**Background**
A specialist maker of factory vehicles sells through dealers. It wants a low, driverless mobile robot that carries heavy loads between work stations. Today these loads move by forklift, among people. Dealers bolt customers' own tops to the deck and service the robots in the aisle.

**Goals**
- Carry 1500 kg at 2 m/s and turn on the spot.
- Lift flat-bottomed carriers of 1200 x 800 mm off fixed stands by at least 200 mm, in 20 s or less.
- Weigh the load and find its centre.
- Stop from 2 m/s within 1.5 m with the power off, fully laden.
- Keep every wheel down in such a stop with 750 kg aboard, its centre 800 mm above the lowered deck and 100 mm ahead of the middle.
- Detect a leg 70 mm thick anywhere around the robot (ISO 3691-4).
- Work 7 hours on a charge, driving half of the time at 1 m/s, half of that laden.

**Constraints**
- At most 1550 x 1000 x 350 mm and 450 kg empty.
- Loads stand centred across the robot and within 100 mm of the middle lengthwise.
- The stands hold each carrier on ledges 90 mm wide under its long edges.
- Tops bolt to M10 threads at 1100 x 700 mm.
- Floor charging contacts stand 20 mm high; the robot drives over them.
- Dry indoor floors, uneven by up to 10 mm from wheel to wheel. Liquid running off the deck must not reach the electrics.
- Any outer cover comes off with hand tools while the robot stands loaded.
- 400 a year. This is a premium product: safety and uptime come before cost, but tooling must pay back at that volume.
- The maker is a sheet-metal and welding shop. It can't machine a welded piece longer than 1250 mm.

---

**Grip that grows with the load**

I start from the stop. From 2 m/s in 1.5 m takes 1.33 m/s². At the mass limit, 1950 kg laden, that is 2.6 kN at the floor. With a friction of 0.5 the driven wheels must carry 5.2 kN. The empty robot weighs at most 4.4 kN, so springs strong enough for the laden stop would lift it off its other wheels. Steered drive units at the corners would grip, but each needs a second motor and height that I don't have.

So I put two drive wheels at mid-length, which turn the robot by their difference in speed, and join each to a front caster by a rocker. The pivot lies 280 from the wheel and 285 from the caster. Two more casters share a rear beam that swings on a lengthwise pin. The frame stands on three points, and each of the six supports takes about a sixth of the weight: 1924 kg laden makes 3.1 kN each. With the load 100 off the middle and the casters trailing the worst way, a rear one sees 4.6 kN and a front one 3.9, against a rating of 600 kg.

The rocker swings 2.1° each way and the beam 2°. Where the floor tilts 10 one way under the front and 10 the other way under the rear casters, the beam needs 1.7°; with 1.5° a wheel would lose the floor. Rubber buffers meet first, after about 1.5° at the beam. That is 17 mm across its 650 track, enough for any one wheel that stands 10 high or low.

Each wheel is 204 across. A bought 1.1 kW servo at 3000 rpm through 16:1 gives 187 rpm, which is 2.0 m/s. Accelerating at 0.3 m/s² with 2% rolling resistance takes 955 N, or 49 N m a wheel; the drive is rated 53 and peaks at 150. The motor's spring brake of 9 N m makes 144 N m at the wheel. Both together stop 1924 kg at 1.47 m/s², in 1.36 m.

Each rocker hangs on a stub axle of 42CrMo4, 40 thick, in a single lug. At rest, with the load 100 ahead, about 7.1 kN acts 34 outside the lug, or 54 with the caster trailing outward: 380 N m, or 61 MPa. A through-axle would need bores in line across a welded frame that is too long for the shop to machine. With stubs, each lug is bored before it is welded in.

**200 mm of lift inside 350**

A vertical screw needs its stroke plus its nut: 200 + 66. Under a 350 deck that leaves about 50 for thrust bearing, drive and weighing, and it takes several guided columns. One wide scissor table would bury the battery. I choose two narrow lifts, 400 apart, each with two scissors in a row under a beam 180 wide. The beams' outer edges lie at 290 from the centreline. The ledges start at 310, so 20 is left each side. The battery goes between the lifts, under a hatch.

One ball screw, 32 x 5, right- and left-handed, draws both carriages of a lift. The arms are 400 between pins and start at 11.5°, where the thrust is worst: 3.68 kN / tan 11.5° = 18 kN a nut. A load 100 off the middle makes about 24 on one nut, which is rated 31, and leaves roughly 11 kN for the thrust bearing, rated 19. The screw needs 2 x 18 kN x 5 mm / 2π = 29 N m, or about 33 with the beam's own weight and 90% efficiency. The bought gearmotor gives 38 continuously. It turns the screw 26.6 times in 17 s and raises the beam by 225. To hold the load at the bottom, its brake needs 0.8 N m and has 2.

The hard stops sit on the screw itself, so the force of an overrun stays within screw, nut, carriage and stop collar. The thrust bearing is stiff, and a crooked seat would bend the screw at every turn. So its seat is milled after the lift's base is welded; at 1136 long, that piece fits the shop. The rollers run in milled tracks, of 450 HB wear steel below and 42CrMo4 above.

**One weighed deck**

Cells under the beams alone would miss a bolted-on top. I weld both lift trays into one ribbed deck, which also carries the aluminium rim with the M10 threads, and stand it on four 1000 kg shear beam cells, 838 x 640 apart. Taking the deck at 200 kg, the worst cell sees about 515 kg. Rocker pins pass only upright force, and rubber bushes take the side forces. The cell seats are milled before welding, and shims even out the rest.

**Seeing along its own sides**

Two scanners on opposite corners could cover everything, but the body is in their way. A groove round each end clears the beam: level with the scanner's axis across the ends, and running out along the side at 6°. Each scanner sees 264°. Beside the two plain corners a blind wedge remains, at most 68 wide outside the bumper, so a 70 leg always shows in part.

**Skin, wiring and the order of work**

At 400 a year the steel is laser-cut, folded and welded, and pins are turned. Injection tools over a metre long wouldn't pay, so the covers are thermoformed ABS, 3 thick; of the skin, only the small lenses and camera funnels are injection-moulded. The white covers have wheel arches and control recesses that leave a tool sideways. The dark trims have a gutter that opens upward. One tool can't release both, so I form them apart and bond them over lap strips. The gutter catches what runs off the deck and drains over the caster wells.

A 48 V, 40 Ah pack feeds four servo drives through a fuse and two contactors in series. Scanners and stop buttons go to a safety controller, which cuts the torque and drops the brakes. With a beam up it allows 0.5 m/s. Cables to the rockers have free bends, and those to the deck hang in loose loops.

The frame is welded and coated first. Then come rockers, rear beam and casters, most of the electrics, the deck with its bench-built lifts, the servo drives, the rim and the bumper, then the covers, and last the hatch and lids. The covers snap on with ball studs and are screwed from outside, in the wheel arches and control recesses. The battery's hatch and two lids open from above.

**Against the brief**

The changes below that must still be made aren't in the model yet; all of them hold up its release.

- Size: met, 1388 x 892 x 318 over the bumper.
- Mass: I estimate 424 kg, with the 40 of steel against tipping. That leaves 26 for the additions still to come; to be weighed.
- 1500 kg at 2 m/s: the drives suffice with the beams down, but the casters' rating names no speed; to be tested. With a load on raised beams the limit is 0.5 m/s.
- Turning on the spot: the drives give 2 x 150 / 0.102 x 0.408 = 1200 N m of yaw. I estimate 530 to swing the casters round; to be tested.
- Lift and ledges: the beams rise 225 in 17 s, with 20 clear beside the ledges. They start 6 below the deck, so a carrier leaves its stand by 200 only if its underside rests at most 19 above the deck, and the ledges have to fit into that gap, with the stands' legs more than 892 apart. Are the buyer's stands so built? Until that is answered, the 200 stays open.
- Weighing: to be tested.
- Stop: 1.36 m by brake torque, which leaves the brakes 0.07 s to engage. With the load 100 back and the casters trailing, a drive wheel carries about 2.6 kN and must pass 1.4, a friction of about 0.55; to be tested.
- Tall load: about 310 kg of the robot rides on the frame, besides the steel against tipping. Without that steel the rear would lift at 9.81 x (750 x 0.18 + 310 x 0.28) / (750 x 1.04 + 310 x 0.10) = 2.7 m/s². The brakes would give 2.5 and rolling resistance might add 0.2, which leaves no margin. So 40 kg of steel sits low, on average 0.38 m behind the middle: a bar inside the rear channel, and two blocks of 10 kg behind it, all welded to the floor plate. That makes 9.81 x (222 + 40 x 0.66) / 811 = 3.0, against 2.6; to be tested. The same load raised belongs in the middle; if the cells find it elsewhere, the robot sets it down and shifts first.
- Leg detection: no 70 leg can hide wholly, but beside the plain corners as little as 7 of it shows to either scanner, too little to detect: missed there. Each plain corner must get a scanner too, which takes 8 W from the 7 hours; its bay in the covers, its guard and its cables have to be worked out.
- 7 hours: 1.92 kWh allows 274 W on average, and the electronics take about 115 of it, or 123 with four scanners. At 2% rolling resistance the wheels take another 115, which leaves 36 for starts, lifting, the brakes' coils and all losses. Tight, and not shown: the losses have to be worked out, and a larger pack fitted if they come to more; then to be tested.
- M10 pattern: met, with the rim's threads at 1100 x 700.
- Charging contacts: met on a level floor, with the bumper 25 above it and sprung pads reaching down to 14. Only 5 is to spare, and the bumper sinks 12 where the floor dips 10 under the rear casters, 15 where it dips under the front casters and drive wheels alike: missed there. Can the buyer lay the contacts where it dips at most 2? The bumper then sinks 3, which leaves 2 for the treads to give.
- Uneven floor: met for any one wheel 10 high or low, and also where the floor tilts 10 one way under the front and 10 the other way under the rear casters: the beam needs 1.7° and has 2.
- Run-off: missed. The caster wells stay open, and the units behind them rely on their own cases. Each drain must drip into a hose that is fixed to the frame and leads out through the floor plate, beside the caster well, so that the covers still come off. Liquid that lands inside the rim also gets down to the battery, through two open slots of 100 x 11 beside the hatch and under the hatch and lids, which have no gaskets: the slots must be shielded and gaskets added. The hose's way past the caster, the scan groove and the cables has to be worked out, and the whole then tested.
- Covers: met for the front, rear and side covers. The hatch and the lids lie under the load, and the bumper is screwed from below: missed for these. The bumper must be screwed on from outside; the lugs for its screws have to be placed so that rockers, posts and computers can still be drawn out sideways. Will the buyer let the hatch and lids wait until the load is off?
- Machining limit: met; the longest welded piece that is machined, a lift's base, measures 1136 of the 1250 allowed.
- Cost: not costed. Whether the tools pay back at 400 a year has to be worked out too.

Each lift has one brake and no safety nut, and the frame has no lifting eyes. A second brake on the screw would have to hold 26 N m, the motor brake's 0.8 through 32:1, and the 68 across that is free there is too little even for the wheels' brakes of 9. So the controls test each lift's brake at every start, and a raised load is propped before anyone reaches under it: four steel props with long handles must come with the robot, and have yet to be drawn. With the beams right up they will stand on the rim, 215 high in the 219 under the carrier. Each ball nut must get a safety nut, and the frame four eyes; room for them has to be found. One limit is still open. Laden and from rest, the robot won't climb a 5 mm sill: the two front casters would need 2 x 3.1 x 0.58 = 3.6 kN, and the drives peak at 2.9. Do the buyer's routes cross such sills? If so, larger casters have to be found, front and rear; stronger drives alone would slip at a friction of 0.5.

design.py (build123d, millimetres) builds the pieces and their assembly, and ends with product, the parts list, where each made piece names the folder of its shop programs. Its other words: bodies: what moves as one, the first standing still; joins: how the copies of a body hold; joints: a tree, each at 0 in the pose drawn; stops: copies that meet at the end of a range; loops: pins that close a linkage; couples: gears, screws, belts and cables; followers: pushed along until they touch; rolls: how it runs on the floor; cables: drawn only; order: each copy with the way it comes from, and how far; show: about six seconds of the product at work; along: threaded on before the wire is fixed; slings: cloth or cord fast to two bodies; bends: pressed aside as the other moves; carries: the load of its use; yearly: how many are made in a year; spec: the ratings, loads, sizes and flows of such a product; drives: what moves each axis; tools: tool points with their payload. Part 1 of 5:

FILE: design.py
"""Low platform robot for 1500 kg: two drive wheels on rockers, four twin casters, a weighing deck and two lift beams.
x points to the display's end, y to the robot's left; the origin lies on the floor between the drive wheels."""
from functools import cache
from math import asin, atan2, cos, degrees, hypot, radians, sin, sqrt, tan

from build123d import *


def ring_of(radius, count, start=0):
    return [(radius * cos(radians(start + 360 * k / count)), radius * sin(radians(start + 360 * k / count))) for k in range(count)]


def grid(dx, dy, x=0, y=0):
    return [(x + i * dx / 2, y + j * dy / 2) for i in (-1, 1) for j in (-1, 1)]


# ---------------------------------------------------------------- Skin
HALF_L, HALF_W, CORNER_R = 688, 440, 60
SKIRT_Z, CREASE_Z, TOP_Z, DECK_Z = 48, 287, 310, 318
WALL, EDGE_R, LIP_R, ROOT_R = 3, 6, 4.5, 3
SLOPE_WALL = 1.3  # across an end trim's slope, in walls: the sheet thins there
SEAM_LONG, SEAM_SHORT, SEAM_GAP = 500, 582, 1.5  # the seams lie at these x beside the plain corners and the scanners' corners
DRAFT, GROOVE_DRAFT = 3, 1.1  # on the end covers' returns, which shrink onto the tool, and on the scan groove's flanks, which shrink off it
TAPER_LONG = SEAM_LONG + 25  # up to here an end cover's long flank is trimmed flush with the side
GROOVE_LOW, GROOVE_HIGH = 174.5, 213  # at the end faces
SIDE_GROOVE_LOW, SIDE_GROOVE_HIGH = 177, 210.5
SCANNER_X, SCANNER_Y = 626, 376
WAIST_X = SCANNER_X  # the end groove is as deep as its scanner's axis, so that the beam passes the far corner and meets the other scanner's
WAIST_START, WAIST_KNEE, WAIST_CORNER = (172, -HALF_W), (520, -431.5), (WAIST_X, -415)
WAIST_BAY = [(WAIST_X, 265), (600, 322), (585, 380)]
WAIST_END, WAIST_OPEN_X = (20, HALF_W), 460
SCAN_SILL, SCAN_NOTCH_X, SCAN_NOTCH_Y, SCAN_NOTCH_Z = 180, 618, 368, 251
NOSE_Z, NOSE_ANGLE, NOSE_R, NOSE_CORNER, NOSE_SWEEP_Y, NOSE_SWEEP = 227, 34, 75, (610, -403), (185, 270, 265, 335), 42
NOSE_BLEND, NOSE_BLEND_R = (600, 645), 15  # from x to x on the white edge; the radius on the dark nose
GUTTER_Z, GUTTER_GAP, GUTTER_LIP = 303, 4, (601, 371)  # the trims reach under the deck rim
DRAIN_X, DRAIN_Y, DRAIN_D = 545, 379.5, 6  # the gutter drains over the four caster wells
LAP, LAP_L, SHORT_LAP_L, NOSE_STRIP_L = 15, 350, 90, 130  # strips that are bonded behind the joints of covers and trims
SIDE_LAP_X, REAR_LAP_Y, SHORT_LAP_X, NOSE_STRIP_Y = (-395, -41, 313), (-177, 177), 550, (-280, -115, 115)
ARCH_R, ARCH_Z, ARCH_DEPTH, CROWN_Z, CROWN_FOOT = 114, 100, 22, 110, 160  # the arch is turned in up to CROWN_FOOT, and cut out above
RECESS_Y, RECESS_Z, RECESS_W, RECESS_H, RECESS_R, RECESS_DRAFT = 188, 110, 164, 68, 16, 4
RECESS_SHALLOW, RECESS_DEEP, RECESS_STEP_Y, RECESS_STEP_R = 8, 30, 184, 5
CAMERA_Y, CAMERA_Z, SIDE_CAMERA_X, BEZEL_HOLE = 66, 137, 406, 36.2
LENS_D, LENS_CLEAR, LENS_SEAL_BORE, LENS_SEAL_D, LENS_SEAL_T = 27, 2.5, 21, 44, 15  # CLEAR: all round, between a lens and its bezel; a foam ring closes the gap
WINDOW_Z, WINDOW_W, WINDOW_H, FUNNEL_DEPTH = 89, 102, 53, 20
LIGHT_Z, LIGHT_H, LIGHT_SLOT, LIGHT_FRONT, LIGHT_SIDE, LIGHT_PROUD = 105, 22, 18, 14, 32, 1.5  # FRONT, SIDE: past the corner's arc
DISPLAY_Z, DISPLAY_W, DISPLAY_THREAD = 267, 93, 52
BUMPER_Z, BUMPER_H, BUMPER_PROUD, BUMPER_LIP = 25, 22, 6, 26
RIM_L, RIM_W, RIM_R, RIM_T, RIM_OPENING = 1231, 765, 45, 10, (1142, 584)
FLOOR_Z, FLOOR_T = 30, 5
FLOOR_TOP = FLOOR_Z + FLOOR_T
ARCH_EAR, ARCH_SCREW, RECESS_SCREW = [(101, 60), (ARCH_R - 4, 80)], (107, 55), (259, 87)  # the covers' screws lie in the wheel arches and the control recesses
POST_X, STUD_REACH, STUD_HOLE, STUD_LOW, STUD_HIGH, END_STUDS = 135, 22, 12, 80, 250, [(-215, 194), (215, 194)]  # ball studs steady the covers
BUMPER_SCREWS = [(x, s * 424) for x in (135, 300, 490) for s in (1, -1)] + [(672, y) for y in (-370, -225, -75, 75, 225, 370)]

SLOPE = tan(radians(DRAFT))
NOSE_RUN = tan(radians(NOSE_ANGLE))
INNER_X = HALF_L - WALL
# the centres of the two corner arcs at the front: right (plain) and left (scanner)
CORNERS = [(HALF_L - CORNER_R, s * (HALF_W - (HALF_L - CORNER_R - seam) * SLOPE - CORNER_R / cos(radians(DRAFT)))) for s, seam in ((-1, TAPER_LONG), (1, SEAM_SHORT))]
NOSE_PLANE = Plane((INNER_X - (DISPLAY_Z - NOSE_Z) * NOSE_RUN, 0, DISPLAY_Z), x_dir=(0, 1, 0), z_dir=(cos(radians(NOSE_ANGLE)), 0, sin(radians(NOSE_ANGLE))))
BOTTOM = (Align.CENTER, Align.CENTER, Align.MIN)
CLEAR = {3: 3.4, 4: 4.5, 5: 5.5, 6: 6.6, 8: 9, 10: 11, 12: 13.5}
CLINCH = {4: (5.4, 7.9, 2), 5: (6.4, 8.7, 2), 6: (8.7, 11, 4)}  # self-clinching nuts: shank, body, height

# ---------------------------------------------------------------- Frame
WEB_T, SPINE_Y, BULKHEAD_X, BULKHEAD_HALF, MID_WALL_X, FRAME_TOP = 6, 94, 612, 244, 484, 300
SHELF_X, SHELF_Z = (583, 620), FRAME_TOP - WEB_T
TOP_HALF, CORNER_GUARD_X, WING_Z, WING_Y = 410, 663, 225, (320, -405)  # shelves and side rails carry the trims all round; the bulkheads' wings prop the shelves' ends
SIDE_RAIL_T, SIDE_RAIL_W, SIDE_RAIL_H, SIDE_RAIL_SCREW_Z = 4, 33, 24, 284
CHANNEL_X, CHANNEL_W, CHANNEL_TOP, CELL_Y, LUG_T = 330, 90, 104, 320, 25
CHANNEL_HALF = CELL_Y - LUG_T / 2
AXLE_CHANNEL_X, AXLE_CHANNEL_W = 348, 70  # the front channel stands ahead of the rockers' axles
POST_Y, POST_T, POST_W, POST_FOOT, POST_FEET = HALF_W - WALL - STUD_REACH, 5, 40, 34, [(-14, 22), (14, 22)]
GUARD_T, GUARD_Y, GUARD_PATH = 2, 374, [(119, 46), (119, 165), (53, 231)]  # the splash guard over each drive wheel
BRACKET_T = 4
BALLAST_BAR, BALLAST_BLOCK, BALLAST_AT = (70, 590, 60), (90, 190, 75), [(-427, 202), (-427, -202)]  # 40 kg against tipping: inside the rear channel, and behind it outside the spines
# the low cable windows: places in the wall, width, height, corner radius
LONG_WINDOWS, SHORT_WINDOWS, MID_WINDOWS = ([(-190, 76), (190, 76)], 150, 92, 20), ([(-430, 76), (430, 76)], 60, 92, 20), ([(-60, 65), (60, 65)], 44, 80, 12)
FAN_Z, FAN_PITCH, ANTENNA_Y, ANTENNA_Z = 225, 71.5, 150, 250
VENT_AT, FILTER_FEET = [(430, 0), (-430, 0)], [(0, -80), (0, 80)]

# ---------------------------------------------------------------- Running gear
WHEEL_D, WHEEL_W, RIM_D, HUB_D = 204, 60, 182, 115
RIM_RIB_D, RIM_RIB_INSET = 190, 3  # keys the tread sideways
FLUTE_D, FLUTE_DEPTH, FLUTES = 20, 2, 24  # the tread fills these flutes across the rib, and can't turn
AXLE_Z = WHEEL_D / 2
RIM_SCREWS, HUB_SCREWS = ring_of(69, 8, 27), ring_of(31, 10)
SEAT_D, GEAR_SCREWS, MOTOR_SCREWS, GEAR_RATIO = 80, ring_of(52, 6), ring_of(50, 4, 45), 16
CONE_Z, TAB_WASHER_T, LOCK_NUT_W, SHAFT_END, RELIEF, TAB_SLOT_W, TAB_SLOT_R = -8, 1.25, 9, -19.2, (-9, -6), 7, 17  # KM 8 and MB 8
ROCKER_Y, ROCKER_T, PIVOT_X, PIVOT_Z, PIVOT_D, ROCKER_SWING = 370, 20, 280, 78, 40, 2.1  # pivots halfway from wheel to caster; 10 up and down at the wheel
SLEEVE_D, BUSH_D, BUSH_L, BUSH_FLANGE, END_PLAY, SHIM_T = 60, 44, 24, 2, 0.3, 1.5
JOURNAL_D, COLLAR_D, COLLAR_T, CAP_T = PIVOT_D - 0.04, 56, 4, 10  # the journals are 40 f7
STOP_PIN_X, STOP_PIN_D = 410, 30  # the rocker's hard stop, both ways
ROCKER_SLEEVE_L, BEAM_SLEEVE_L = 70, BULKHEAD_X - MID_WALL_X - WEB_T - 2 * (BUSH_FLANGE + END_PLAY + SHIM_T)
SLEEVE_Y = CHANNEL_HALF + LUG_T + COLLAR_T + END_PLAY + BUSH_FLANGE
AXLE_END = SLEEVE_Y + ROCKER_SLEEVE_L + BUSH_FLANGE + END_PLAY
CASTER_X, CASTER_Y, CASTER_D, CASTER_W, CASTER_GAP, CASTER_TRAIL, CASTER_H, CASTER_ROOM = 565, 325, 75, 36, 8, 40, 112, 89
CASTER_SCREWS, CARRIER_T, CARRIER_W, CARRIER_ROOT = grid(60, 80), 15, 110, 440  # ISO 22883 plate with holes on 80 x 60
CASTER_PLATE_T, CASTER_CROWN_R = 8, 60
BEAM_X, BEAM_Z, BEAM_SWING, BEAM_WEB_T, BEAM_WEB_X = -(BULKHEAD_X + MID_WALL_X + WEB_T) / 2, 76, 2, 8, 22
BUFFER_D, BUFFER_H, BUFFER_SQUEEZE, ROCKER_BUFFERS, BEAM_BUFFER_Y = 25, 20, 1.5, (135, 455), 170  # SQUEEZE: at the hard stops
BUFFERS = [(x, s * (ROCKER_Y - ROCKER_T / 2)) for s in (1, -1) for x in ROCKER_BUFFERS] + [(BEAM_X + BEAM_WEB_X + BEAM_WEB_T / 2, s * BEAM_BUFFER_Y) for s in (1, -1)]
KEEPER_PITCH, SHAFT_TAP = 64, 26

# ---------------------------------------------------------------- Weighing deck and lift
LIFT_Y, STROKE, BEAM_L, BEAM_W, BEAM_TOP, PLATE_T = 200, 225, 1136, 180, 312, 6
BEAM_BEVEL, RIM_BEVEL = 4, 1
CELL, CELL_Z, CELL_HOLES, CELL_LOAD_X, OVERLOAD_GAP = 32, 116, (-12.7, 12.7), 88.9, 0.5  # shear beam cell of 1000 kg
SEAT_HALF, LAND_HALF = 26, 12  # of the milled faces under a cell
BOSS_X, BOSS_Z, BOSS_T, CUP_D, CELL_SHIM_T = (392, 490), 168, 15, 16, 1  # the deck's feet
CHECK_X, CHECK_D, CHECK_GAP = 458, 25, 2.5  # a rubber bush beside each cell takes the side forces; GAP: to the stop against lifting off
TRAY_Z, TRAY_T, TRAY_HALF_L, TRAY_HALF_W, TRAY_FLANGE = 160, 4, 571, 96, 168
TRAY_END_T, TIE_Z, DECK_CLEAR, DECK_LUG_T = 6, (200, 294), 6, 8  # TIE: where the end walls cross from tray to tray; CLEAR: of the frame
RIB_T, RIB_X, GUSSET_X = 5, (-563, -140, 0, 140, 563), (-483, -399, 399, 483)
MOTOR_RELIEF = (112, 33, 69)  # a window in each tray's floor, over the wheel motor's flange
TRAY_TOP = DECK_Z - RIM_T
DECK_THREADS, DECK_SCREWS, DECK_END_SCREWS = grid(1100, 700) + grid(66, 700), grid(586, 700), grid(1174, 224)
BASE_T, BASE_W, BASE_SCREWS = 6, 174, grid(400, 54) + grid(1116, 100)  # the screws go in from above, clear of the arms
BASE_TOP = TRAY_Z + TRAY_T + BASE_T
SCREW_Z, SCREW_D, SCREW_LEAD = 204, 32, 5
NUT_D, NUT_L, NUT_FLANGE_D, NUT_FLANGE_T, NUT_SCREWS = 50, 66, 80, 12, ring_of(32.5, 4, 45)  # DIN 69051 nut
ARM_L, ARM_T, ARM_END_R, ARM_BELLY_R, FOOT_X, TOP_PIN_Z = 400, 10, 18, 26, 515, 284
PIN_D, PIN_COLLAR, PIN_END_D, ARM_BUSH_D, ROLLER_D, ROLLER_BUSH_D = 20, 24, 12, 23, 22, 14
PIN_SEAT_D, FOOT_SEAT_D = 18, 22  # a pin's press seat is a step, which passes clear through its bush or stays outside it
INNER_ARM_Y, OUTER_ARM_Y, BAR_Y, BAR_T = 37, 48, 58.5, 10
PLATE_SCREWS = grid(734, 2 * BAR_Y + BAR_T)
BAR_PINS, BAR_PIN_D, BAR_PIN_L, BAR_PIN_DEPTH, PIN_SLOT = grid(980, 2 * BAR_Y + BAR_T), 6, 16, 10.5, (10, 6.2, 4)  # they key the upper bars to the plate beside the head pins
SIDE_SPACER_D, SIDE_PLAY = 34, 0.2  # the beam's side guides are faced 10.7 to 11.9 long to suit each lot of plate, so that this play is left
CARRIAGE_L, CARRIAGE_H, TRUNNION_DEPTH, OVERRUN = 40, 62, 19, 1  # OVERRUN: from each end of the travel to the hard stop
CARRIAGE_BORE = SCREW_D + 2  # the nut is centred on the screw before its flange is tightened
BLOCK_X, BLOCK_T, MOUNT_X, MOUNT_T, MOUNT_SCREW_Y, MOUNT_SCREWS = 337, 25, 325, 12, 27, ring_of(26, 4, 45)
MOUNT_HALF, MOUNT_TOP = 35, 26  # the mount lies under a cross pin, and leaves the gearmotor 49 of room to come 43 off the screw
THRUST_BORE, THRUST_D, THRUST_W, THRUST_NUT_W, THRUST_SCREWS = 17, 62, 25, 10, ring_of(24, 2, 30) + ring_of(24, 2, 150)
TIMING_T, TIMING_BORE, JOURNAL_END_D = 3, 36, 23  # the shim pack that times a lift's two scissors is 1.5 to 4.5 thick
THRUST_SEAT_HALF, THRUST_SEAT_LOW, THRUST_SEAT_DEPTH, THRUST_SEAT_R = 34, -32, 1, 10  # the thrust bearing's milled seat on its block; R: where it runs out
THRUST_X = BLOCK_X + BLOCK_T - THRUST_SEAT_DEPTH + TIMING_T
STOP_NUT_THREAD, STOP_NUT_D, STOP_NUT_W, STOP_FLANGE_D, STOP_FLANGE_T, TRACK_SPARE = 25, 42, 16, 48, 8, 2  # the lift's hard stops, on its screw; SPARE: what is left of a track there
DRIVE_END_D, KEY_Z, KEY_L = 20, MOUNT_X + MOUNT_T + 2, 36
LIFT_CABLE_HOLE = (-430, 38)
PAN_T, PAN_L, PAN_W, PAN_BOTTOM, PLEATS, PLEAT_DEPTH = 2, 1108, 176, 206, 13, 13
NOSE_FACE, NOSE_SLOPE, NOSE_SCREWS = 20, 30, [(-50, -12), (50, -12)]  # the beams' undercut ends
ARM_ANGLE = degrees(asin((TOP_PIN_Z - SCREW_Z) / ARM_L))
CARRIAGE_X = FOOT_X - ARM_L * cos(radians(ARM_ANGLE))
CARRIAGE_TRAVEL = FOOT_X - sqrt(ARM_L ** 2 - (TOP_PIN_Z - SCREW_Z + STROKE) ** 2) - CARRIAGE_X
CROSS_X, CROSS_Z = (FOOT_X + CARRIAGE_X) / 2, (SCREW_Z + TOP_PIN_Z) / 2
SCREW_TURN = int(360 * CARRIAGE_TRAVEL / SCREW_LEAD)
LOW_STOP_X, HIGH_STOP_X = CARRIAGE_X - CARRIAGE_L / 2 - NUT_L - OVERRUN, CARRIAGE_X + CARRIAGE_TRAVEL + CARRIAGE_L / 2 + OVERRUN
SWITCH_L, SWITCH_W, SWITCH_H, SWITCH_Y, SWITCH_SCREWS, SWITCH_LEAD = 44, 16, 25, 33.5, [(-20, 0), (-35, 0)], (-14, 8)  # beside the ball screw; LEAD: its x and z
PLUNGER_D, PLUNGER_Z, PLUNGER_OUT, SWITCH_PRESS, SWITCH_STROKE = 5, 20, 14, 3, 6  # PRESS: at each end of the travel
SWITCH_X = (CARRIAGE_X - CARRIAGE_L / 2 - NUT_FLANGE_T - PLUNGER_OUT + SWITCH_PRESS, CARRIAGE_X + CARRIAGE_TRAVEL + CARRIAGE_L / 2 + PLUNGER_OUT - SWITCH_PRESS)
SWITCH_GROMMET, GROMMET_HOLE = (SWITCH_LEAD[0], 20.5), 18
STRIP_L, STRIP_W, STRIP_T, STRIP_SCREWS = 1196, 202, 3, grid(1178, 120)
HATCH_X, HATCH_L, HATCH_W, HATCH_T, HATCH_PITCH = -86, 332, 156, 8, 296
LID_W, LID_T, LID_END, LID_GAP, LID_LAP, LID_SCREW_IN = 196, 4, 566, 2, (6, 12), (15, 20)  # the panels before and behind the hatch lift out inside the rim
LIDS = [(HATCH_X + HATCH_L / 2 + LID_GAP, LID_END), (-LID_END, HATCH_X - HATCH_L / 2 - LID_GAP)]
SEAL_INSET, SEAL_PRESS, STRIP_SEAL_W = 8.5, 0.3, 4  # soft seals close the gaps round the weighed deck

# ---------------------------------------------------------------- Sensors, controls and electrics
SCANNER_PLATE_T, SCANNER_SHIM_T, SCANNER_SCREWS = 6, 1, grid(44, 44)
SCANNER_TOP = SHELF_Z - SCANNER_SHIM_T - SCANNER_PLATE_T
SHELF_SCREWS = [(SCANNER_X + x, SCANNER_Y + y) for x, y in ((-26, 8), (26, 8), (0, -42))]  # three points, shimmed until the scan plane is level
CAMERA_BACK, CAMERA_L, CAMERA_PITCH, DEPTH_PITCH, USB_PLUG = 45, 40, 20, 45, (12, 7, 22)
BUTTON_Z, BUTTON_Y, BUTTON_PITCH, BUTTON_D, STOP_Y, STOP_D = 110, 143, 33, 19, 226, 22
BUTTON_PANEL_X, STOP_PANEL_X = INNER_X - RECESS_SHALLOW - 1, INNER_X - RECESS_DEEP
PANEL_W, PANEL_H, PANEL_FEET, CAMERA_FEET, SIDE_CAMERA_FEET, COVER_FEET = 78, 115, [(-18, 21), (18, 21)], [(-60, 16), (60, 16)], [(-11, 16), (11, 16)], [(-11, 20), (11, 20)]
SIDE_BRACKET_X = (-460, 460)
DRIVE_X, DRIVE_Z, DRIVE_FEET = 240, 224, [(-76, 0), (76, 0)]  # the servo drives stand upright behind the side covers
DRIVE_BRACKET_Y, DRIVE_BRACKET_Z, DRIVE_BRACKET_FEET = LIFT_Y + TRAY_HALF_W + DECK_CLEAR, CELL_Z - 4, [(-18, 18), (18, 18)]  # on top of an axle lug
COMPUTER_AT, COMPUTER_FEET = [(-283, 371), (-283, -371)], [(-108, 0), (108, 0)]
BATTERY_FEET = grid(288, 96)
CONTACTOR_AT, FUSE_AT, BUS_AT, SMALL_FEET = [(125, -50), (125, 50)], (230, -50), (230, 40), [(-34, 0), (34, 0)]
CHARGER_AT, CHARGER_FEET = (540, 0), [(0, -68), (0, 68)]
PAD_Y, PAD_Z = 30, 14  # a floor contact 20 high passes under the bumper and presses the pads in by 6
RESISTOR_AT, SOUNDER_AT = (535, 165), (535, -165)
RAIL_L, RAIL_FEET = 184, [(0, -85), (0, 85)]  # DIN rail 35 x 7.5
MODULES = {"Safety controller": (-55, 45), "Network switch": (-15, 28), "Cell amplifier": (10, 21), "Converter": (50, 55)}  # y and width on the rail
BOARD_L, BOARD_W, BOARD_T, BOARD_FEET, SPACER_H = 80, 150, 1.6, grid(52, 138), 10
BOARD_PLUGS = [(x, y) for x in (-30, 30) for y in (-50, -25, 25, 50)] + [(30, 0)]


# ---------------------------------------------------------------- Sketches that several pieces share
def outline(points, plane=Plane.XY):
    """A closed outline; a third number rounds that corner."""
    with BuildSketch() as sketch:
        Polygon(*[p[:2] for p in points], align=None)
        for p in points:
            if len(p) > 2 and p[2] > 0:
                fillet(sketch.vertices().sort_by_distance((p[0], p[1], 0))[0], p[2])
    face = sketch.sketch.face()
    return plane * (face if face.normal_at().Z > 0 else -face)


def span(x0, x1, y0, y1, r=0, plane=Plane.XY):
    return outline([(x0, y0, r), (x1, y0, r), (x1, y1, r), (x0, y1, r)], plane)


def discs(points, d, plane=Plane.XY):
    with BuildSketch(plane) as sketch:
        with Locations(*points):
            Circle(d / 2)
    return sketch.sketch


def side_plane(y):
    """Sketches in x and z; the normal points to -y."""
    return Plane.XZ.offset(-y)


def end_plan(inset, z, back=440):
    """The outline of the front end at height z, set in by inset, back to x = back."""
    def flank(seam, x):
        return HALF_W - inset - (x - seam) * SLOPE
    x, r = HALF_L - inset, CORNER_R - inset
    return outline([(back, -flank(TAPER_LONG, back)), (x, -flank(TAPER_LONG, x), r), (x, flank(SEAM_SHORT, x), r), (back, flank(SEAM_SHORT, back))], Plane.XY.offset(z))


def half_plan(inset, z, back):
    """The front half of the whole outline, with the straight flanks."""
    x, r, y = HALF_L - inset, CORNER_R - inset, HALF_W - inset
    return outline([(back, -y), (TAPER_LONG, -y), (x, -y + (x - TAPER_LONG) * SLOPE, r), (x, y - (x - SEAM_SHORT) * SLOPE, r), (SEAM_SHORT, y), (back, y)], Plane.XY.offset(z))


def along(a, b, x):
    return x, a[1] + (b[1] - a[1]) * (x - a[0]) / (b[0] - a[0])


# ---------------------------------------------------------------- Covers: thermoformed, then trimmed on the router
def over_tool(r, t):
    """The radius of an edge, or of the tool under it: the sheet thins a little there."""
    return r - 0.8 * t


def recess_room(side, t):
    with BuildPart() as room:
        mouth = span(side * RECESS_Y - RECESS_W / 2 - t, side * RECESS_Y + RECESS_W / 2 + t, RECESS_Z - RECESS_H / 2 - t, RECESS_Z + RECESS_H / 2 + t, RECESS_R + t, Plane.YZ.offset(HALF_L + 1))
        extrude(-mouth, RECESS_DEEP + 10, taper=RECESS_DRAFT)
        high, low, step = HALF_L - RECESS_SHALLOW - t, HALF_L - RECESS_DEEP - t, RECESS_STEP_Y - t
        floors = [(HALF_L + 2, 90, 0), (high, 90, 0), (high, step, RECESS_STEP_R - t), (low, step + 1.5, 0), (low, 290, 0), (HALF_L + 2, 290, 0)]
        extrude(outline([(x, side * y, r) for x, y, r in floors]), 200, mode=Mode.INTERSECT)
    return room.part


@cache
def end_body(t, sides):
    """The end cover's outside (t = 0) or its inside (t = WALL), with recesses on these sides."""
    with BuildPart() as body:
        for z, way in ((GROOVE_LOW - t, 1), (GROOVE_HIGH + t, -1)):
            flank = Plane((HALF_L, 0, z), x_dir=(0, 1, 0), z_dir=(tan(radians(GROOVE_DRAFT)), 0, way))
            with BuildPart():
                extrude(end_plan(t, -40 if way > 0 else 190), 240 if way > 0 else 180)
                split(bisect_by=flank, keep=Keep.BOTTOM)
                fillet(faces().sort_by(Axis.Z)[-1 if way > 0 else 0].edges().sort_by(Axis.X)[1:], over_tool(EDGE_R, t))
        waist = outline([along(WAIST_START, WAIST_KNEE, 430), (*WAIST_KNEE, 200), (*WAIST_CORNER, 40), *[(*p, 15) for p in WAIST_BAY], along(WAIST_END, WAIST_BAY[-1], 430)], Plane.XY.offset(160))
        extrude(waist if not t else offset(waist, -t, mode=Mode.PRIVATE), 70)
        split(bisect_by=Plane.YZ.offset(SEAM_LONG - 15))
        floor = [f for f in faces() if GROOVE_LOW - t < f.bounding_box().min.Z and f.bounding_box().max.Z < GROOVE_HIGH + t and f.bounding_box().size.Z > 20]
        fillet([e for f in floor for e in f.edges() if e.bounding_box().size.Z < 10], over_tool(ROOT_R, -t))
        for side in sides:
            add(recess_room(side, t), mode=Mode.SUBTRACT)
        face = faces().filter_by(Axis.X).group_by(Axis.X)[-1].sort_by(Axis.Z)[0]
        fillet([e for w in face.inner_wires() for e in w.edges()], over_tool(LIP_R, t))
    return body.part


def nose_edge():
    """What the router takes off the front cover's top from ahead: the white edge follows the dark nose."""
    right, top = CORNERS[0][1] - 8, NOSE_Z + NOSE_SWEEP / NOSE_RUN
    with BuildSketch() as sketch:
        with BuildLine():
            sweep_line = Bezier(*zip(NOSE_SWEEP_Y, (NOSE_Z, NOSE_Z, top, top)))
            Polyline(sweep_line @ 1, (NOSE_SWEEP_Y[-1], 320), (right, 320), (right, NOSE_Z), sweep_line @ 0)
        make_face()
        fillet(vertices().sort_by_distance((right, NOSE_Z, 0))[0], 7)
    return sketch.sketch.face()


def nose_corner_edge():
    """The same from the right, where the nose rounds the corner and blends into the flank's top edge."""
    (cx, cy), r, top = CORNERS[0], CORNER_R - WALL, CREASE_Z + 0.2
    def height(x):
        y = cy - sqrt(r ** 2 - max(x - cx, 0) ** 2)
        return NOSE_Z + (NOSE_R - hypot(x - NOSE_CORNER[0], min(y - NOSE_CORNER[1], 0))) / NOSE_RUN
    with BuildSketch() as sketch:
        with BuildLine():
            edge = Spline(*[(x, height(x)) for x in range(NOSE_BLEND[1], INNER_X + 1, 5)])
            crest = edge @ 0 + (edge % 0) * (top - (edge @ 0).Y) / (edge % 0).Y
            blend = Bezier((NOSE_BLEND[0], top), crest, edge @ 0)
            Polyline(edge @ 1, (HALF_L + 20, NOSE_Z), (HALF_L + 20, 320), (NOSE_BLEND[0], 320), blend @ 0)
        make_face()
        fillet(vertices().sort_by_distance(edge @ 1)[0], 7)
    return sketch.sketch.face()


def end_cuts(front):
    """The router's cuts in an end cover: (name, cutter, from where, outline in that view, down to)."""
    cuts = [("camera hole", 12, "+X", discs([(s * CAMERA_Y, CAMERA_Z)], BEZEL_HOLE).face(), INNER_X - 2) for s in (1, -1)]
    cuts.append(("depth window", 6, "+X", span(-WINDOW_W / 2 + 2, WINDOW_W / 2 - 2, WINDOW_Z - WINDOW_H / 2 + 2, WINDOW_Z + WINDOW_H / 2 - 2, 3), INNER_X - 2))
    low, high = RECESS_Z - RECESS_H / 2 + 4, RECESS_Z + RECESS_H / 2 - 4
    for s in (-1, 1) if front else (-1,):
        for inner, outer, depth in ((RECESS_STEP_Y - 6, RECESS_Y - RECESS_W / 2 + 3, RECESS_SHALLOW), (RECESS_STEP_Y + 5, RECESS_Y + RECESS_W / 2 - 4, RECESS_DEEP)):
            corner = [(s * (outer - 23), low, 4.1), (s * outer, low + 23, 4.1)] if depth == RECESS_DEEP else [(s * outer, low, RECESS_R - 3)]  # leaves an ear for the screw
            cuts.append(("panel opening", 8, "+X", outline([(s * inner, low, 4.1), *corner, (s * outer, high, RECESS_R - 3), (s * inner, high, 4.1)]), INNER_X - depth - 1))
    z0, z1, r = LIGHT_Z - LIGHT_SLOT / 2, LIGHT_Z + LIGHT_SLOT / 2, LIGHT_SLOT / 2 - 0.1
    for s, (cx, cy) in zip((-1, 1), CORNERS):
        cuts.append(("light slot", 6, "+X", outline([(cy - s * (LIGHT_FRONT - 2), z0, r), (cy + s * 50, z0, 4), (cy + s * 50, z1, 4), (cy - s * (LIGHT_FRONT - 2), z1, r)]), cx + 32))
        cuts.append(("light slot", 6, "+Y" if s > 0 else "-Y", outline([(cx - LIGHT_SIDE + 2, z0, r), (cx + 46, z0, 4), (cx + 46, z1, 4), (cx - LIGHT_SIDE + 2, z1, r)]), cy + s * 32))
    cuts.append(("scanner notch", 8, "+X", span(SCAN_NOTCH_Y, HALF_W - 12, GROOVE_HIGH - 12, SCAN_NOTCH_Z, 4), HALF_L - 30))
    cuts.append(("scanner notch", 8, "+Y", span(SCAN_NOTCH_X, HALF_L + 6, GROOVE_HIGH - 12, SCAN_NOTCH_Z, 4), HALF_W - 38))
    cuts.append(("short flank", 20, "-X", span(WAIST_BAY[-1][1] - 12, HALF_W + 14, SKIRT_Z - 14, CREASE_Z + 14, 10), SEAM_SHORT + SEAM_GAP / 2))
    cuts.append(("scanner bay", 20, "+Z", outline([(550, 324, 11), (HALF_L - 10, 324, 11), (HALF_L - 10, HALF_W - 12, CORNER_R - 10), (550, HALF_W - 12, 11)]), SCAN_SILL))
    if front:
        cuts += [("nose edge", 12, "+X", nose_edge(), 638), ("nose corner", 12, "-Y", nose_corner_edge(), CORNERS[0][1] + 2)]
    return cuts


def cut_floor(view, face, depth):
    return {"X": Plane.YZ.offset(depth), "Y": side_plane(depth), "Z": Plane.XY.offset(depth)}[view[1]] * face


def routed(view, face, depth):
    """The room that a router cut leaves."""
    return Solid.extrude(cut_floor(view, face, depth), Vector(*[float(view[0] + "150") * (axis == view[1]) for axis in "XYZ"]))


def end_cover(front):
    sides = (-1, 1) if front else (-1,)
    with BuildPart() as cover:
        add(end_body(0, sides))
        add(end_body(WALL, sides), mode=Mode.SUBTRACT)
        extrude(span(SEAM_LONG + SEAM_GAP / 2, HALF_L + 5, -HALF_W, HALF_W, plane=Plane.XY.offset(SKIRT_Z)), CREASE_Z - SKIRT_Z, mode=Mode.INTERSECT)
        for cut in end_cuts(front):
            add(routed(*cut[2:]), mode=Mode.SUBTRACT)
        drill([aim((HALF_L - RECESS_DEEP, s * RECESS_SCREW[0], RECESS_SCREW[1]), (1, 0, 0)) for s in sides], CLEAR[4], WALL + 1)
    return cover.part


def make_front_cover():
    return end_cover(True)


def make_rear_cover():
    """Drawn as if at the front. Its cameras, stop button and lights are those of the front"""
    return end_cover(False)


def arch():
    """The opening in the floor of the wheel arch. It leaves an ear at each foot, for the cover's screws."""
    r = ARCH_R - 4
    right = [(ARCH_EAR[0][0], 0), ARCH_EAR[0], (*ARCH_EAR[1], 12), (r, ARCH_Z + r, r - 0.01)]
    return outline(right + [(-p[0], *p[1:]) for p in right[::-1]])


@cache
def side_body(t):
    """The right side cover's outside (t = 0) or its inside (t = WALL)."""
    back, y = -SEAM_SHORT - 15, -HALF_W + t
    with BuildPart() as body:
        for z, way, far in ((SIDE_GROOVE_LOW - t, 1, 30), (SIDE_GROOVE_HIGH + t, -1, 305)):
            extrude(outline([(y, far), (y, z, over_tool(EDGE_R, t)), (-360, z + way * 80 * SLOPE), (-360, far)], Plane.YZ.offset(back)), SEAM_LONG + 15 - back)
        rear = [(-x, -v + t) for x, v in (along(WAIST_END, WAIST_BAY[-1], -back), WAIST_END)]
        fore = [(x, v + t) for x, v in (WAIST_START, along(WAIST_START, WAIST_KNEE, SEAM_LONG + 15))]
        extrude(outline([(back, -360), *rear, *fore, (SEAM_LONG + 15, -360)], Plane.XY.offset(160)), 70)
        r, lean, flare = ARCH_R + t, ARCH_DEPTH * tan(radians(3)), over_tool(4, t)
        lip = [(0, y - 5), (r + 8, y - 5), (r + 8, y - 0.3), (r, y + 0.02, flare), (r - lean, y + ARCH_DEPTH), (0, y + ARCH_DEPTH)]
        with BuildPart(mode=Mode.SUBTRACT):
            revolve(outline(lip, Plane.XY.offset(ARCH_Z)), Axis((0, 0, ARCH_Z), (0, -1, 0)), 180)
            extrude(outline(lip[1:-1] + [(-p[0], *p[1:]) for p in lip[-2:0:-1]], Plane.XY.offset(ARCH_Z)), -ARCH_Z)
    return body.part


def side_cuts():
    with BuildSketch() as crown:
        add(discs([(0, CROWN_Z)], 2 * ARCH_R))
        add(span(-ARCH_R, ARCH_R, -ARCH_R, CROWN_FOOT), mode=Mode.SUBTRACT)
        fillet(vertices().group_by(Axis.Y)[0], 4.5)
    return [("-Y", arch(), -HALF_W + ARCH_DEPTH + WALL + 1),
            ("-Y", crown.sketch.face(), -HALF_W + ARCH_DEPTH + WALL + 1),
            ("-Y", discs([(SIDE_CAMERA_X, CAMERA_Z)], BEZEL_HOLE).face(), -HALF_W + WALL + 2),
            ("-Y", span(-SEAM_SHORT - 20, -WAIST_OPEN_X, SCAN_SILL, SIDE_GROOVE_HIGH - 3, 6), -WAIST_BAY[-1][1] + 6)]


def make_side_cover():
    """Drawn on the right; the left one is the same piece turned round"""
    with BuildPart() as cover:
        add(side_body(0))
        add(side_body(WALL), mode=Mode.SUBTRACT)
        extrude(span(-SEAM_SHORT + SEAM_GAP / 2, SEAM_LONG - SEAM_GAP / 2, -HALF_W - 5, -365, plane=Plane.XY.offset(SKIRT_Z)), CREASE_Z - SKIRT_Z, mode=Mode.INTERSECT)
        for cut in side_cuts():
            add(routed(*cut), mode=Mode.SUBTRACT)
        drill([aim((s * ARCH_SCREW[0], ARCH_DEPTH - HALF_W, ARCH_SCREW[1]), (0, -1, 0)) for s in (1, -1)], CLEAR[4], WALL + 1)
    return cover.part


def nose_section(z, t):
    """The sloping nose at height z: round at the right, swept forward over the scanner at the left."""
    (cx, cy), r = NOSE_CORNER, NOSE_R - (z - NOSE_Z) * NOSE_RUN - t / cos(radians(NOSE_ANGLE))
    with BuildSketch(Plane.XY.offset(z)) as sketch:
        with BuildLine():
            corner = CenterArc((cx, cy), r, -90, 90)
            sweep_line = Bezier(*[(cx + r + s, y + t / 3) for s, y in zip((0, 0, NOSE_SWEEP, NOSE_SWEEP), NOSE_SWEEP_Y)])
            Line(corner @ 1, sweep_line @ 0)
            Polyline(sweep_line @ 1, (cx + r + NOSE_SWEEP, 550), (400, 550), (400, cy - r), corner @ 0)
        make_face()
    return sketch.sketch.face()


@cache
def trim_body(t, front):
    """The dark top at one end: its outside (t = 0) or its forming tool (t = WALL)."""
    foot = NOSE_Z - 15 if front else CREASE_Z - 45
    with BuildPart() as body:
        extrude(end_plan(WALL - (CREASE_Z - foot) + SLOPE_WALL * t, foot, 380), TOP_Z - t - foot, taper=45)
        split(bisect_by=Plane.YZ.offset(SEAM_LONG - 15))
        if front:
            loft([nose_section(z, t) for z in (foot - 5, DECK_Z)], ruled=True, mode=Mode.INTERSECT)
            crease = [e for e in edges() if e.center().Y < NOSE_CORNER[1] and e.center().X > NOSE_CORNER[0] + 5 and CREASE_Z - 12 < e.center().Z < TOP_Z - t - 0.5]
            fillet(crease, over_tool(NOSE_BLEND_R, t))
        fillet([e for e in faces().sort_by(Axis.Z)[-1].edges() if e.center().X > SEAM_LONG], over_tool(EDGE_R, t))
        x, y = RIM_L / 2 + GUTTER_GAP + t, RIM_W / 2 + GUTTER_GAP + t
        extrude(-span(0, x, -y, y, RIM_R + GUTTER_GAP + t, Plane.XY.offset(TOP_Z + 1)), TOP_Z + 1 - GUTTER_Z + t, taper=8, mode=Mode.SUBTRACT)
        fillet([e for e in faces().filter_by(Axis.Z).sort_by(Axis.Z)[-1].edges() if SEAM_LONG < e.center().X < x and abs(e.center().Y) < y], over_tool(LIP_R, t))
    return body.part


def trim_plan():
    """What the router leaves of an end trim, seen from above."""
    with BuildSketch() as sketch:
        add(end_plan(WALL + 0.1, 0, SEAM_LONG + SEAM_GAP / 2))
        add(span(400, GUTTER_LIP[0], -GUTTER_LIP[1], GUTTER_LIP[1], 30), mode=Mode.SUBTRACT)
        add(span(400, SEAM_SHORT + SEAM_GAP / 2, 0, HALF_W + 5), mode=Mode.SUBTRACT)
    return sketch.sketch.face()


def display_window():
    x = NOSE_PLANE.origin.X
    return span(x - 18.5, x + 16, -DISPLAY_THREAD / 2 - 1, DISPLAY_THREAD / 2 + 1, 12)


def end_trim(front):
    with BuildPart() as trim:
        add(trim_body(0, front))
        add(trim_body(WALL, front), mode=Mode.SUBTRACT)
        extrude(trim_plan(), DECK_Z, mode=Mode.INTERSECT)
        if front:
            extrude(display_window(), DECK_Z, mode=Mode.SUBTRACT)
        drill(at([(DRAIN_X, -DRAIN_Y)], GUTTER_Z), DRAIN_D, WALL + 1)
    return trim.part


def make_nose():
    return end_trim(True)


def make_rear_trim():
    return end_trim(False)


@cache
def side_trim_body(t):
    y, gutter = -HALF_W + WALL + t * sqrt(2), -RIM_W / 2 - GUTTER_GAP - t
    with BuildPart() as body:
        extrude(outline([(y - 15, CREASE_Z - 15), (-355, CREASE_Z - 15), (-355, GUTTER_Z - t), (gutter + 1.1 + t / 7, GUTTER_Z - t), (gutter + 0.1 + t / 7, TOP_Z - t, over_tool(LIP_R, t)),
                         (y + TOP_Z - t - CREASE_Z, TOP_Z - t, over_tool(EDGE_R, t))],
                        Plane.YZ.offset(-SEAM_SHORT - 15)), SEAM_SHORT + SEAM_LONG + 30)
    return body.part


def side_trim_plan():
    with BuildSketch() as sketch:
        add(span(-SEAM_SHORT + SEAM_GAP / 2, SEAM_LONG - SEAM_GAP / 2, -HALF_W + WALL + 0.1, -GUTTER_LIP[1]))
    return sketch.sketch.face()


def make_side_trim():
    with BuildPart() as trim:
        add(side_trim_body(0))
        add(side_trim_body(WALL), mode=Mode.SUBTRACT)
        extrude(side_trim_plan(), DECK_Z, mode=Mode.INTERSECT)
        drill(at([(-DRAIN_X, -DRAIN_Y)], GUTTER_Z), DRAIN_D, WALL + 1)
    return trim.part


def lap_profile():
    """(y, z): one face lies on the cover's inside at y = 0, the other under the trim's slope; the corner between them is relieved."""
    low, high, rise, lean = 3, 5, LAP / sqrt(2), WALL / sqrt(2)
    return [(0, -low), (0, -low - LAP), (WALL, -low - LAP), (high + rise + lean, high + rise - lean), (high + rise, high + rise), (high, high)]


def strip_of(profile, length):
    with BuildPart() as strip:
        extrude(outline(profile, Plane.YZ), length / 2, both=True)
    return strip.part


def make_lap_strip():
    return strip_of(lap_profile(), LAP_L)


def make_short_lap_strip():
    return strip_of(lap_profile(), SHORT_LAP_L)


def nose_strip_profile():
    """(y, z), with y = 0 on the cover's inside: a wedge between the scan groove's roof and the nose."""
    roof = [(y, GROOVE_HIGH + WALL - (y + WALL) * tan(radians(GROOVE_DRAFT))) for y in (4, 4 + LAP)]
    slope = [(WALL / cos(radians(NOSE_ANGLE)) + z * NOSE_RUN, NOSE_Z + z) for z in (10, -3)]
    return roof + slope


def make_nose_strip():
    return strip_of(nose_strip_profile(), NOSE_STRIP_L)


def make_bumper():
    """One run, from wheel to wheel round an end. Its lip lies under the floor plate."""
    with BuildPart() as bumper:
        extrude(half_plan(-BUMPER_PROUD, BUMPER_Z, ARCH_R), BUMPER_H)
        rims = [e for e in edges().filter_by(Plane.XY) if e.center().X > ARCH_R + 1]
        fillet(rims, BUMPER_PROUD + 1)
        extrude(half_plan(WALL, FLOOR_Z, 0), BUMPER_H, mode=Mode.SUBTRACT)
        extrude(half_plan(BUMPER_LIP, 0, 0), 60, mode=Mode.SUBTRACT)
        with Locations(*[Location((x, y, BUMPER_Z), (180, 0, 0)) for x, y in BUMPER_SCREWS]):
            CounterBoreHole(CLEAR[5] / 2, 5.5, 3, FLOOR_Z - BUMPER_Z)
    return bumper.part


def corner_strip(inner, outer, front, side, height):
    """A band round the right front corner, about the centre of its arc, with round ends."""
    def band(r):
        return outline([(-side, front), (-side, -r - side * SLOPE), (r, -r + r * SLOPE, r), (r, front)], Plane.XY.offset(-height / 2))
    with BuildPart() as strip:
        extrude(band(outer), height)
        extrude(band(inner), height, mode=Mode.SUBTRACT)
        fillet([e for e in edges().filter_by(GeomType.LINE) if abs(e.length - outer + inner) < 0.05], height / 2 - 0.1)
    return strip.part


def make_light_lens():
    with BuildPart() as lens:
        add(corner_strip(CORNER_R + 0.05, CORNER_R + LIGHT_PROUD, LIGHT_FRONT, LIGHT_SIDE, LIGHT_H))
        add(corner_strip(CORNER_R - 1.5, CORNER_R + 1, LIGHT_FRONT - 2.5, LIGHT_SIDE - 2.5, LIGHT_SLOT - 0.6))
    return lens.part


def funnel_body(t):
    with BuildPart() as body:
        loft([span(-WINDOW_W / 2 + 2.3 + t, WINDOW_W / 2 - 2.3 - t, -WINDOW_H / 2 + 2.3 + t, WINDOW_H / 2 - 2.3 - t, 3.5 - t),
              span(-28 + t, 28 - t, -14 + t, 14 - t, 3.5 - t, Plane.XY.offset(-FUNNEL_DEPTH))])
    return body.part

def make_funnel():
    """The black shade in front of the depth camera."""
    with BuildPart() as funnel:
        add(funnel_body(0))
        add(funnel_body(2.5), mode=Mode.SUBTRACT)
        extrude(span(-WINDOW_W / 2, WINDOW_W / 2, -WINDOW_H / 2, WINDOW_H / 2, 1), 1)
        extrude(span(-WINDOW_W / 2 + 4.8, WINDOW_W / 2 - 4.8, -WINDOW_H / 2 + 4.8, WINDOW_H / 2 - 4.8, 1), 1, mode=Mode.SUBTRACT)
    return funnel.part


# ---------------------------------------------------------------- Ways of building that several pieces share
def aim(point, z, x=None):
    """A place whose z axis points this way."""
    return Location(Plane(point, x_dir=x or ((0, 1, 0) if z[0] else (1, 0, 0)), z_dir=z))


def at(points, z=0, way=1):
    return [aim((x, y, z), (0, 0, way)) for x, y in points]


def turned(profile):
    """A round piece from its half section, (radius, z)."""
    with BuildPart() as piece:
        revolve(outline(profile, Plane.XZ), Axis.Z)
    return piece.part


def tube(bore, d, z0, z1):
    return turned([(bore / 2, z0), (d / 2, z0), (d / 2, z1), (bore / 2, z1)])


def bent(path, t, plane=Plane.XY):
    """The section of a bent sheet that lies to the left of this path."""
    r = t if t < 6 else 8
    ways = [(Vector(*b) - Vector(*a)).normalized() for a, b in zip(path, path[1:])]
    one, other = [], []
    for p, a, b in zip(path, [ways[0], *ways], [*ways, ways[-1]]):
        turn, shift = a.cross(b).Z, Vector(-a.Y - b.Y, a.X + b.X) * (t / (1 + a.dot(b)))
        one.append((*p, 0 if abs(turn) < 1e-6 else r + t if turn > 0 else r))
        other.append((p[0] + shift.X, p[1] + shift.Y, 0 if abs(turn) < 1e-6 else r if turn > 0 else r + t))
    return outline(one + other[::-1], plane)


def drill(places, d, depth=None):
    with Locations(*places):
        Hole(d / 2, depth)


def countersink(places, size):
    """For ISO 10642 screws."""
    with Locations(*places):
        CounterSinkHole(CLEAR[size] / 2, 1.12 * size, counter_sink_angle=90)


def angle_bracket(width, height, foot, feet, holes=(), t=BRACKET_T, corner=3):
    """Its upright's outer face is y = 0 and its foot points to +y. feet: tapped M4; holes: (x, z, d) in the upright; corner: the radius of the foot's corners."""
    with BuildPart() as bracket:
        extrude(bent([(0, height), (0, 0), (foot, 0)], t, Plane.YZ), width / 2, both=True)
        fillet(edges().filter_by(Axis.Y).group_by(Axis.Z)[-1], 3)
        fillet(edges().filter_by(Axis.Z).group_by(Axis.Y)[-1], corner)
        drill(at(feet, t), 4, t + 1)
        for x, z, d in holes:
            drill([aim((x, 0, z), (0, -1, 0))], d, t + 1)
    return bracket.part


# ---------------------------------------------------------------- Where things stand
UP, DOWN = (0, 0, 1), (0, 0, -1)
SIDES = (1, -1)  # left, right
ENDS = [Location(), Rot(0, 0, 180)]
COVER_BRACKETS = [e * Pos(x, -POST_Y, FLOOR_TOP) for e in ENDS for x in SIDE_BRACKET_X]
CAMERA_BRACKETS = [e * Pos(HALF_L - CAMERA_BACK - BRACKET_T, 0, FLOOR_TOP) * Rot(0, 0, -90) for e in ENDS]
SIDE_CAMERA_BRACKETS = [e * Pos(SIDE_CAMERA_X, CAMERA_BACK + BRACKET_T - HALF_W, FLOOR_TOP) * Rot(0, 0, 180) for e in ENDS]
POSTS = [e * Pos(s * POST_X, -POST_Y, FLOOR_TOP) for e in ENDS for s in SIDES]
RECESSES = [(ENDS[0], -1), (ENDS[0], 1), (ENDS[1], -1)]
BUTTON_PANELS = [e * Pos(BUTTON_PANEL_X, s * BUTTON_Y, FLOOR_TOP) * Rot(0, 0, 90) for e, s in RECESSES]
STOP_PANELS = [e * Pos(STOP_PANEL_X, s * STOP_Y, FLOOR_TOP) * Rot(0, 0, 90) for e, s in RECESSES]


def spots(places, points):
    return [tuple((p * Pos(x, y)).position)[:2] for p in places for x, y in points]


def standing(points):
    return [Pos(x, y, FLOOR_TOP) for x, y in points]


BRACKET_FEET = spots(CAMERA_BRACKETS, CAMERA_FEET) + spots(SIDE_CAMERA_BRACKETS, SIDE_CAMERA_FEET) + spots(BUTTON_PANELS + STOP_PANELS, PANEL_FEET) + spots(COVER_BRACKETS, COVER_FEET)
UNIT_FEET = (spots(standing(COMPUTER_AT), COMPUTER_FEET) + spots(standing([(HATCH_X, 0)]), BATTERY_FEET)
             + spots(standing([*CONTACTOR_AT, FUSE_AT, BUS_AT, RESISTOR_AT, SOUNDER_AT]), SMALL_FEET) + spots(standing([CHARGER_AT]), CHARGER_FEET) + spots(standing(VENT_AT), FILTER_FEET))


# ---------------------------------------------------------------- Frame: laser-cut, bent and welded
def make_floor_plate():
    with BuildPart() as plate:
        for end in ENDS:
            extrude(end * half_plan(WALL, 0, 0), FLOOR_T)
        for end in ENDS:
            extrude(end * span(-ARCH_R + 2, ARCH_R - 2, 330, HALF_W + 20, 12), FLOOR_T, mode=Mode.SUBTRACT)
        with BuildSketch():
            with Locations(*grid(2 * CASTER_X, 2 * CASTER_Y)):
                Circle(CASTER_ROOM)
            with Locations(CHARGER_AT):
                RectangleRounded(72, 112, 5)
            with Locations(*VENT_AT):  # cooling air
                with GridLocations(16, 0, 5, 1):
                    SlotOverall(126, 7, rotation=90)
        extrude(amount=FLOOR_T, mode=Mode.SUBTRACT)
        drill(at(BRACKET_FEET), CLEAR[4])
        drill(at(spots(POSTS, POST_FEET)), CLEAR[5])
        drill(at(UNIT_FEET + spots(ENDS, BUMPER_SCREWS)), 5)
        drill(at(BUFFERS), CLEAR[6])
    return plate.part


def make_spine():
    """Stands on the floor plate, over both channels. Its ends bridge the rear beam, as its hard stops, and dip under the weighed deck's end walls."""
    height, notch = FRAME_TOP - FLOOR_TOP, CHANNEL_TOP - FLOOR_TOP
    swing = radians(BEAM_SWING)
    bridge = BEAM_Z + (CASTER_H + CARRIER_T - BEAM_Z) / cos(swing) + (SPINE_Y + WEB_T) * tan(swing) - FLOOR_TOP
    dip, near, far = TIE_Z[0] - DECK_CLEAR - FLOOR_TOP, TRAY_HALF_L - DECK_CLEAR, BULKHEAD_X - 12
    def end(x, width):
        half = width / 2 + 0.3
        return [(x - half, 0), (x - half, notch, 2 * WEB_T), (x + half, notch, 2 * WEB_T), (x + half, 0), (MID_WALL_X + WEB_T, 0), (MID_WALL_X + WEB_T, bridge, 6),
                (BULKHEAD_X, bridge), (BULKHEAD_X, height - WEB_T), (far, height - WEB_T), (far, dip, 6), (near, dip, 6), (near, height)]
    with BuildPart() as spine:
        extrude(outline(end(AXLE_CHANNEL_X, AXLE_CHANNEL_W) + [(-p[0], *p[1:]) for p in end(CHANNEL_X, CHANNEL_W)[::-1]]), WEB_T)
        with BuildSketch():
            for places, *size in (LONG_WINDOWS, SHORT_WINDOWS):
                with Locations(*places):
                    RectangleRounded(*size)
            with GridLocations(220, 0, 4, 1):
                with Locations((0, 195)):
                    RectangleRounded(160, 66, 25)
        extrude(amount=WEB_T, mode=Mode.SUBTRACT)
    return spine.part


def make_bulkhead():
    """Above the scan groove its wings reach out under the shelf: to the scanner, and to the other corner."""
    height, root, (left, right) = SHELF_Z - FLOOR_TOP, WING_Z - FLOOR_TOP, WING_Y
    with BuildPart() as wall:
        extrude(outline([(-BULKHEAD_HALF, 0), (BULKHEAD_HALF, 0), (BULKHEAD_HALF, root, 12), (left, height - 30, 6), (left, height), (right, height), (right, height - 15, 6), (-BULKHEAD_HALF, root, 12)]), WEB_T)
        with BuildSketch():
            with Locations((150, 70), (-150, 70)):
                RectangleRounded(150, 80, 20)
            with Locations((0, 175)):
                RectangleRounded(170, 120, 20)
            with Locations((0, BEAM_Z - FLOOR_TOP)):
                Circle(PIVOT_D / 2 + 0.1)
            with Locations(*[(s * ANTENNA_Y, ANTENNA_Z - FLOOR_TOP) for s in SIDES]):
                Circle(6)
            with Locations(*[(y, z - FLOOR_TOP) for y, z in END_STUDS]):
                Circle(STUD_HOLE / 2)
        extrude(amount=WEB_T, mode=Mode.SUBTRACT)
        drill(at([(s * KEEPER_PITCH / 2, BEAM_Z - FLOOR_TOP) for s in SIDES]), 6)
    return wall.part


def make_mid_wall():
    with BuildPart() as wall:
        extrude(span(-SPINE_Y, SPINE_Y, 0, SHELF_Z - FLOOR_TOP), WEB_T)
        with BuildSketch():
            with Locations((0, BEAM_Z - FLOOR_TOP)):
                Circle(PIVOT_D / 2 + 0.1)
            for k in range(-2, 3):  # the fan's grille
                with Locations((14 * k, FAN_Z - FLOOR_TOP)):
                    SlotOverall(76 - 6 * k * k, 8, rotation=90)
            with Locations((66, 185), (-66, 185)):
                RectangleRounded(36, 116, 12)
            with Locations(*MID_WINDOWS[0]):
                RectangleRounded(*MID_WINDOWS[1:])
        extrude(amount=WEB_T, mode=Mode.SUBTRACT)
        drill(at(grid(FAN_PITCH, FAN_PITCH, 0, FAN_Z - FLOOR_TOP)), 4)
    return wall.part


def make_shelf():
    """Carries an end trim over the whole width. Its left end is the guard over the scanner: a foot of 800 N on that corner makes 135 MPa in it."""
    back, front = SHELF_X
    with BuildPart() as shelf:
        extrude(outline([(back, -TOP_HALF), (front, -TOP_HALF, 8), (front, WING_Y[0] - 55, 20), (CORNER_GUARD_X, WING_Y[0], 20), (CORNER_GUARD_X, TOP_HALF, 34), (back, TOP_HALF)]), WEB_T)
        for x, y in DECK_END_SCREWS[2:]:  # the deck's lugs must not touch, or they would bridge the load cells
            extrude(span(x - 20, x + 14, y - 13, y + 13, 5), WEB_T, mode=Mode.SUBTRACT)
        drill(at(STRIP_SCREWS[2:]), 5)
        countersink(at(SHELF_SCREWS, WEB_T), 5)
    return shelf.part


def make_side_rail():
    """Runs from shelf to shelf under the side trim's gutter, and is notched under the drains. Drawn on the right."""
    inner = SIDE_RAIL_W - TOP_HALF
    with BuildPart() as rail:
        extrude(bent([(inner, FRAME_TOP), (-TOP_HALF, FRAME_TOP), (-TOP_HALF, FRAME_TOP - SIDE_RAIL_H)], SIDE_RAIL_T, Plane.YZ), SHELF_X[0], both=True)
        for s in SIDES:
            extrude(span(s * DRAIN_X - 12, s * DRAIN_X + 12, inner - 12, inner + 12, 5), FRAME_TOP, mode=Mode.SUBTRACT)
        drill([aim((s * POST_X, -TOP_HALF, SIDE_RAIL_SCREW_Z), (0, -1, 0)) for s in SIDES], 5, SIDE_RAIL_T + 1)
    return rail.part


def floor_channel(width, feet, thread):
    half, height = width / 2, CHANNEL_TOP - FLOOR_TOP
    with BuildPart() as channel:
        extrude(bent([(half, 0), (half, height), (-half, height), (-half, 0)], WEB_T, Plane.XZ), CHANNEL_HALF, both=True)
        drill(at(feet, height), thread, WEB_T + 1)
    return channel.part


def make_cross_channel():
    return floor_channel(CHANNEL_W, BOARD_FEET, 3)


def ballast(size):
    with BuildPart() as steel:
        Box(*size, align=BOTTOM)
    return steel.part


def make_ballast_bar():
    """Welded to the floor plate at its ends, before the rear channel goes over it."""
    return ballast(BALLAST_BAR)


def make_ballast_block():
    return ballast(BALLAST_BLOCK)


def make_axle_channel():
    return floor_channel(AXLE_CHANNEL_W, RAIL_FEET, 5)


def cell_stand(rear):
    """Closes the end of a cross channel; drawn in the robot's x and z. rear: its outline behind the load cell.
    The cell's seat and the land that catches its tip on overload are milled in one go; the horn carries the check bush."""
    relief, land, horn, tip = CELL_Z - 4, CELL_Z - OVERLOAD_GAP, BOSS_Z - CHECK_GAP, CHANNEL_X + CELL_LOAD_X
    top = [(CHECK_X + 17, horn), (CHECK_X - 15, horn), (CHECK_X - 15, relief, 2), (tip + LAND_HALF, relief), (tip + LAND_HALF, land), (tip - LAND_HALF, land), (tip - LAND_HALF, relief),
           (CHANNEL_X + SEAT_HALF, relief), (CHANNEL_X + SEAT_HALF, CELL_Z), (CHANNEL_X - SEAT_HALF, CELL_Z), (CHANNEL_X - SEAT_HALF, relief)]
    with BuildPart() as stand:
        extrude(outline([(tip + 6, FLOOR_TOP), (CHECK_X + 17, relief, 20), *top, *rear]), LUG_T)
        drill([aim((CHANNEL_X + x, CELL_Z, LUG_T / 2), (0, 1, 0)) for x in CELL_HOLES], 12, 24)
        drill([aim((CHECK_X, horn, LUG_T / 2), (0, 1, 0))], 10, 24)
    return stand.part


def make_axle_lug():
    """At the front: it also holds a rocker's axle and its stop pin, and carries a wheel drive's bracket."""
    back = DRIVE_X - 38
    with BuildPart() as lug:
        add(cell_stand([(back, DRIVE_BRACKET_Z, 5), (back, FLOOR_TOP)]))
        drill([aim((DRIVE_X + x, DRIVE_BRACKET_Z, LUG_T / 2), (0, 1, 0)) for x, y in DRIVE_BRACKET_FEET], 5, 12)
        drill(at([(PIVOT_X, PIVOT_Z)]), PIVOT_D)
        drill(at([(STOP_PIN_X, PIVOT_Z)]), STOP_PIN_D + 0.2)
    return lug.part


def make_cell_pad():
    back = CHANNEL_X - CHANNEL_W / 2 - 7
    return cell_stand([(back, CELL_Z - 4, 5), (back, FLOOR_TOP)])
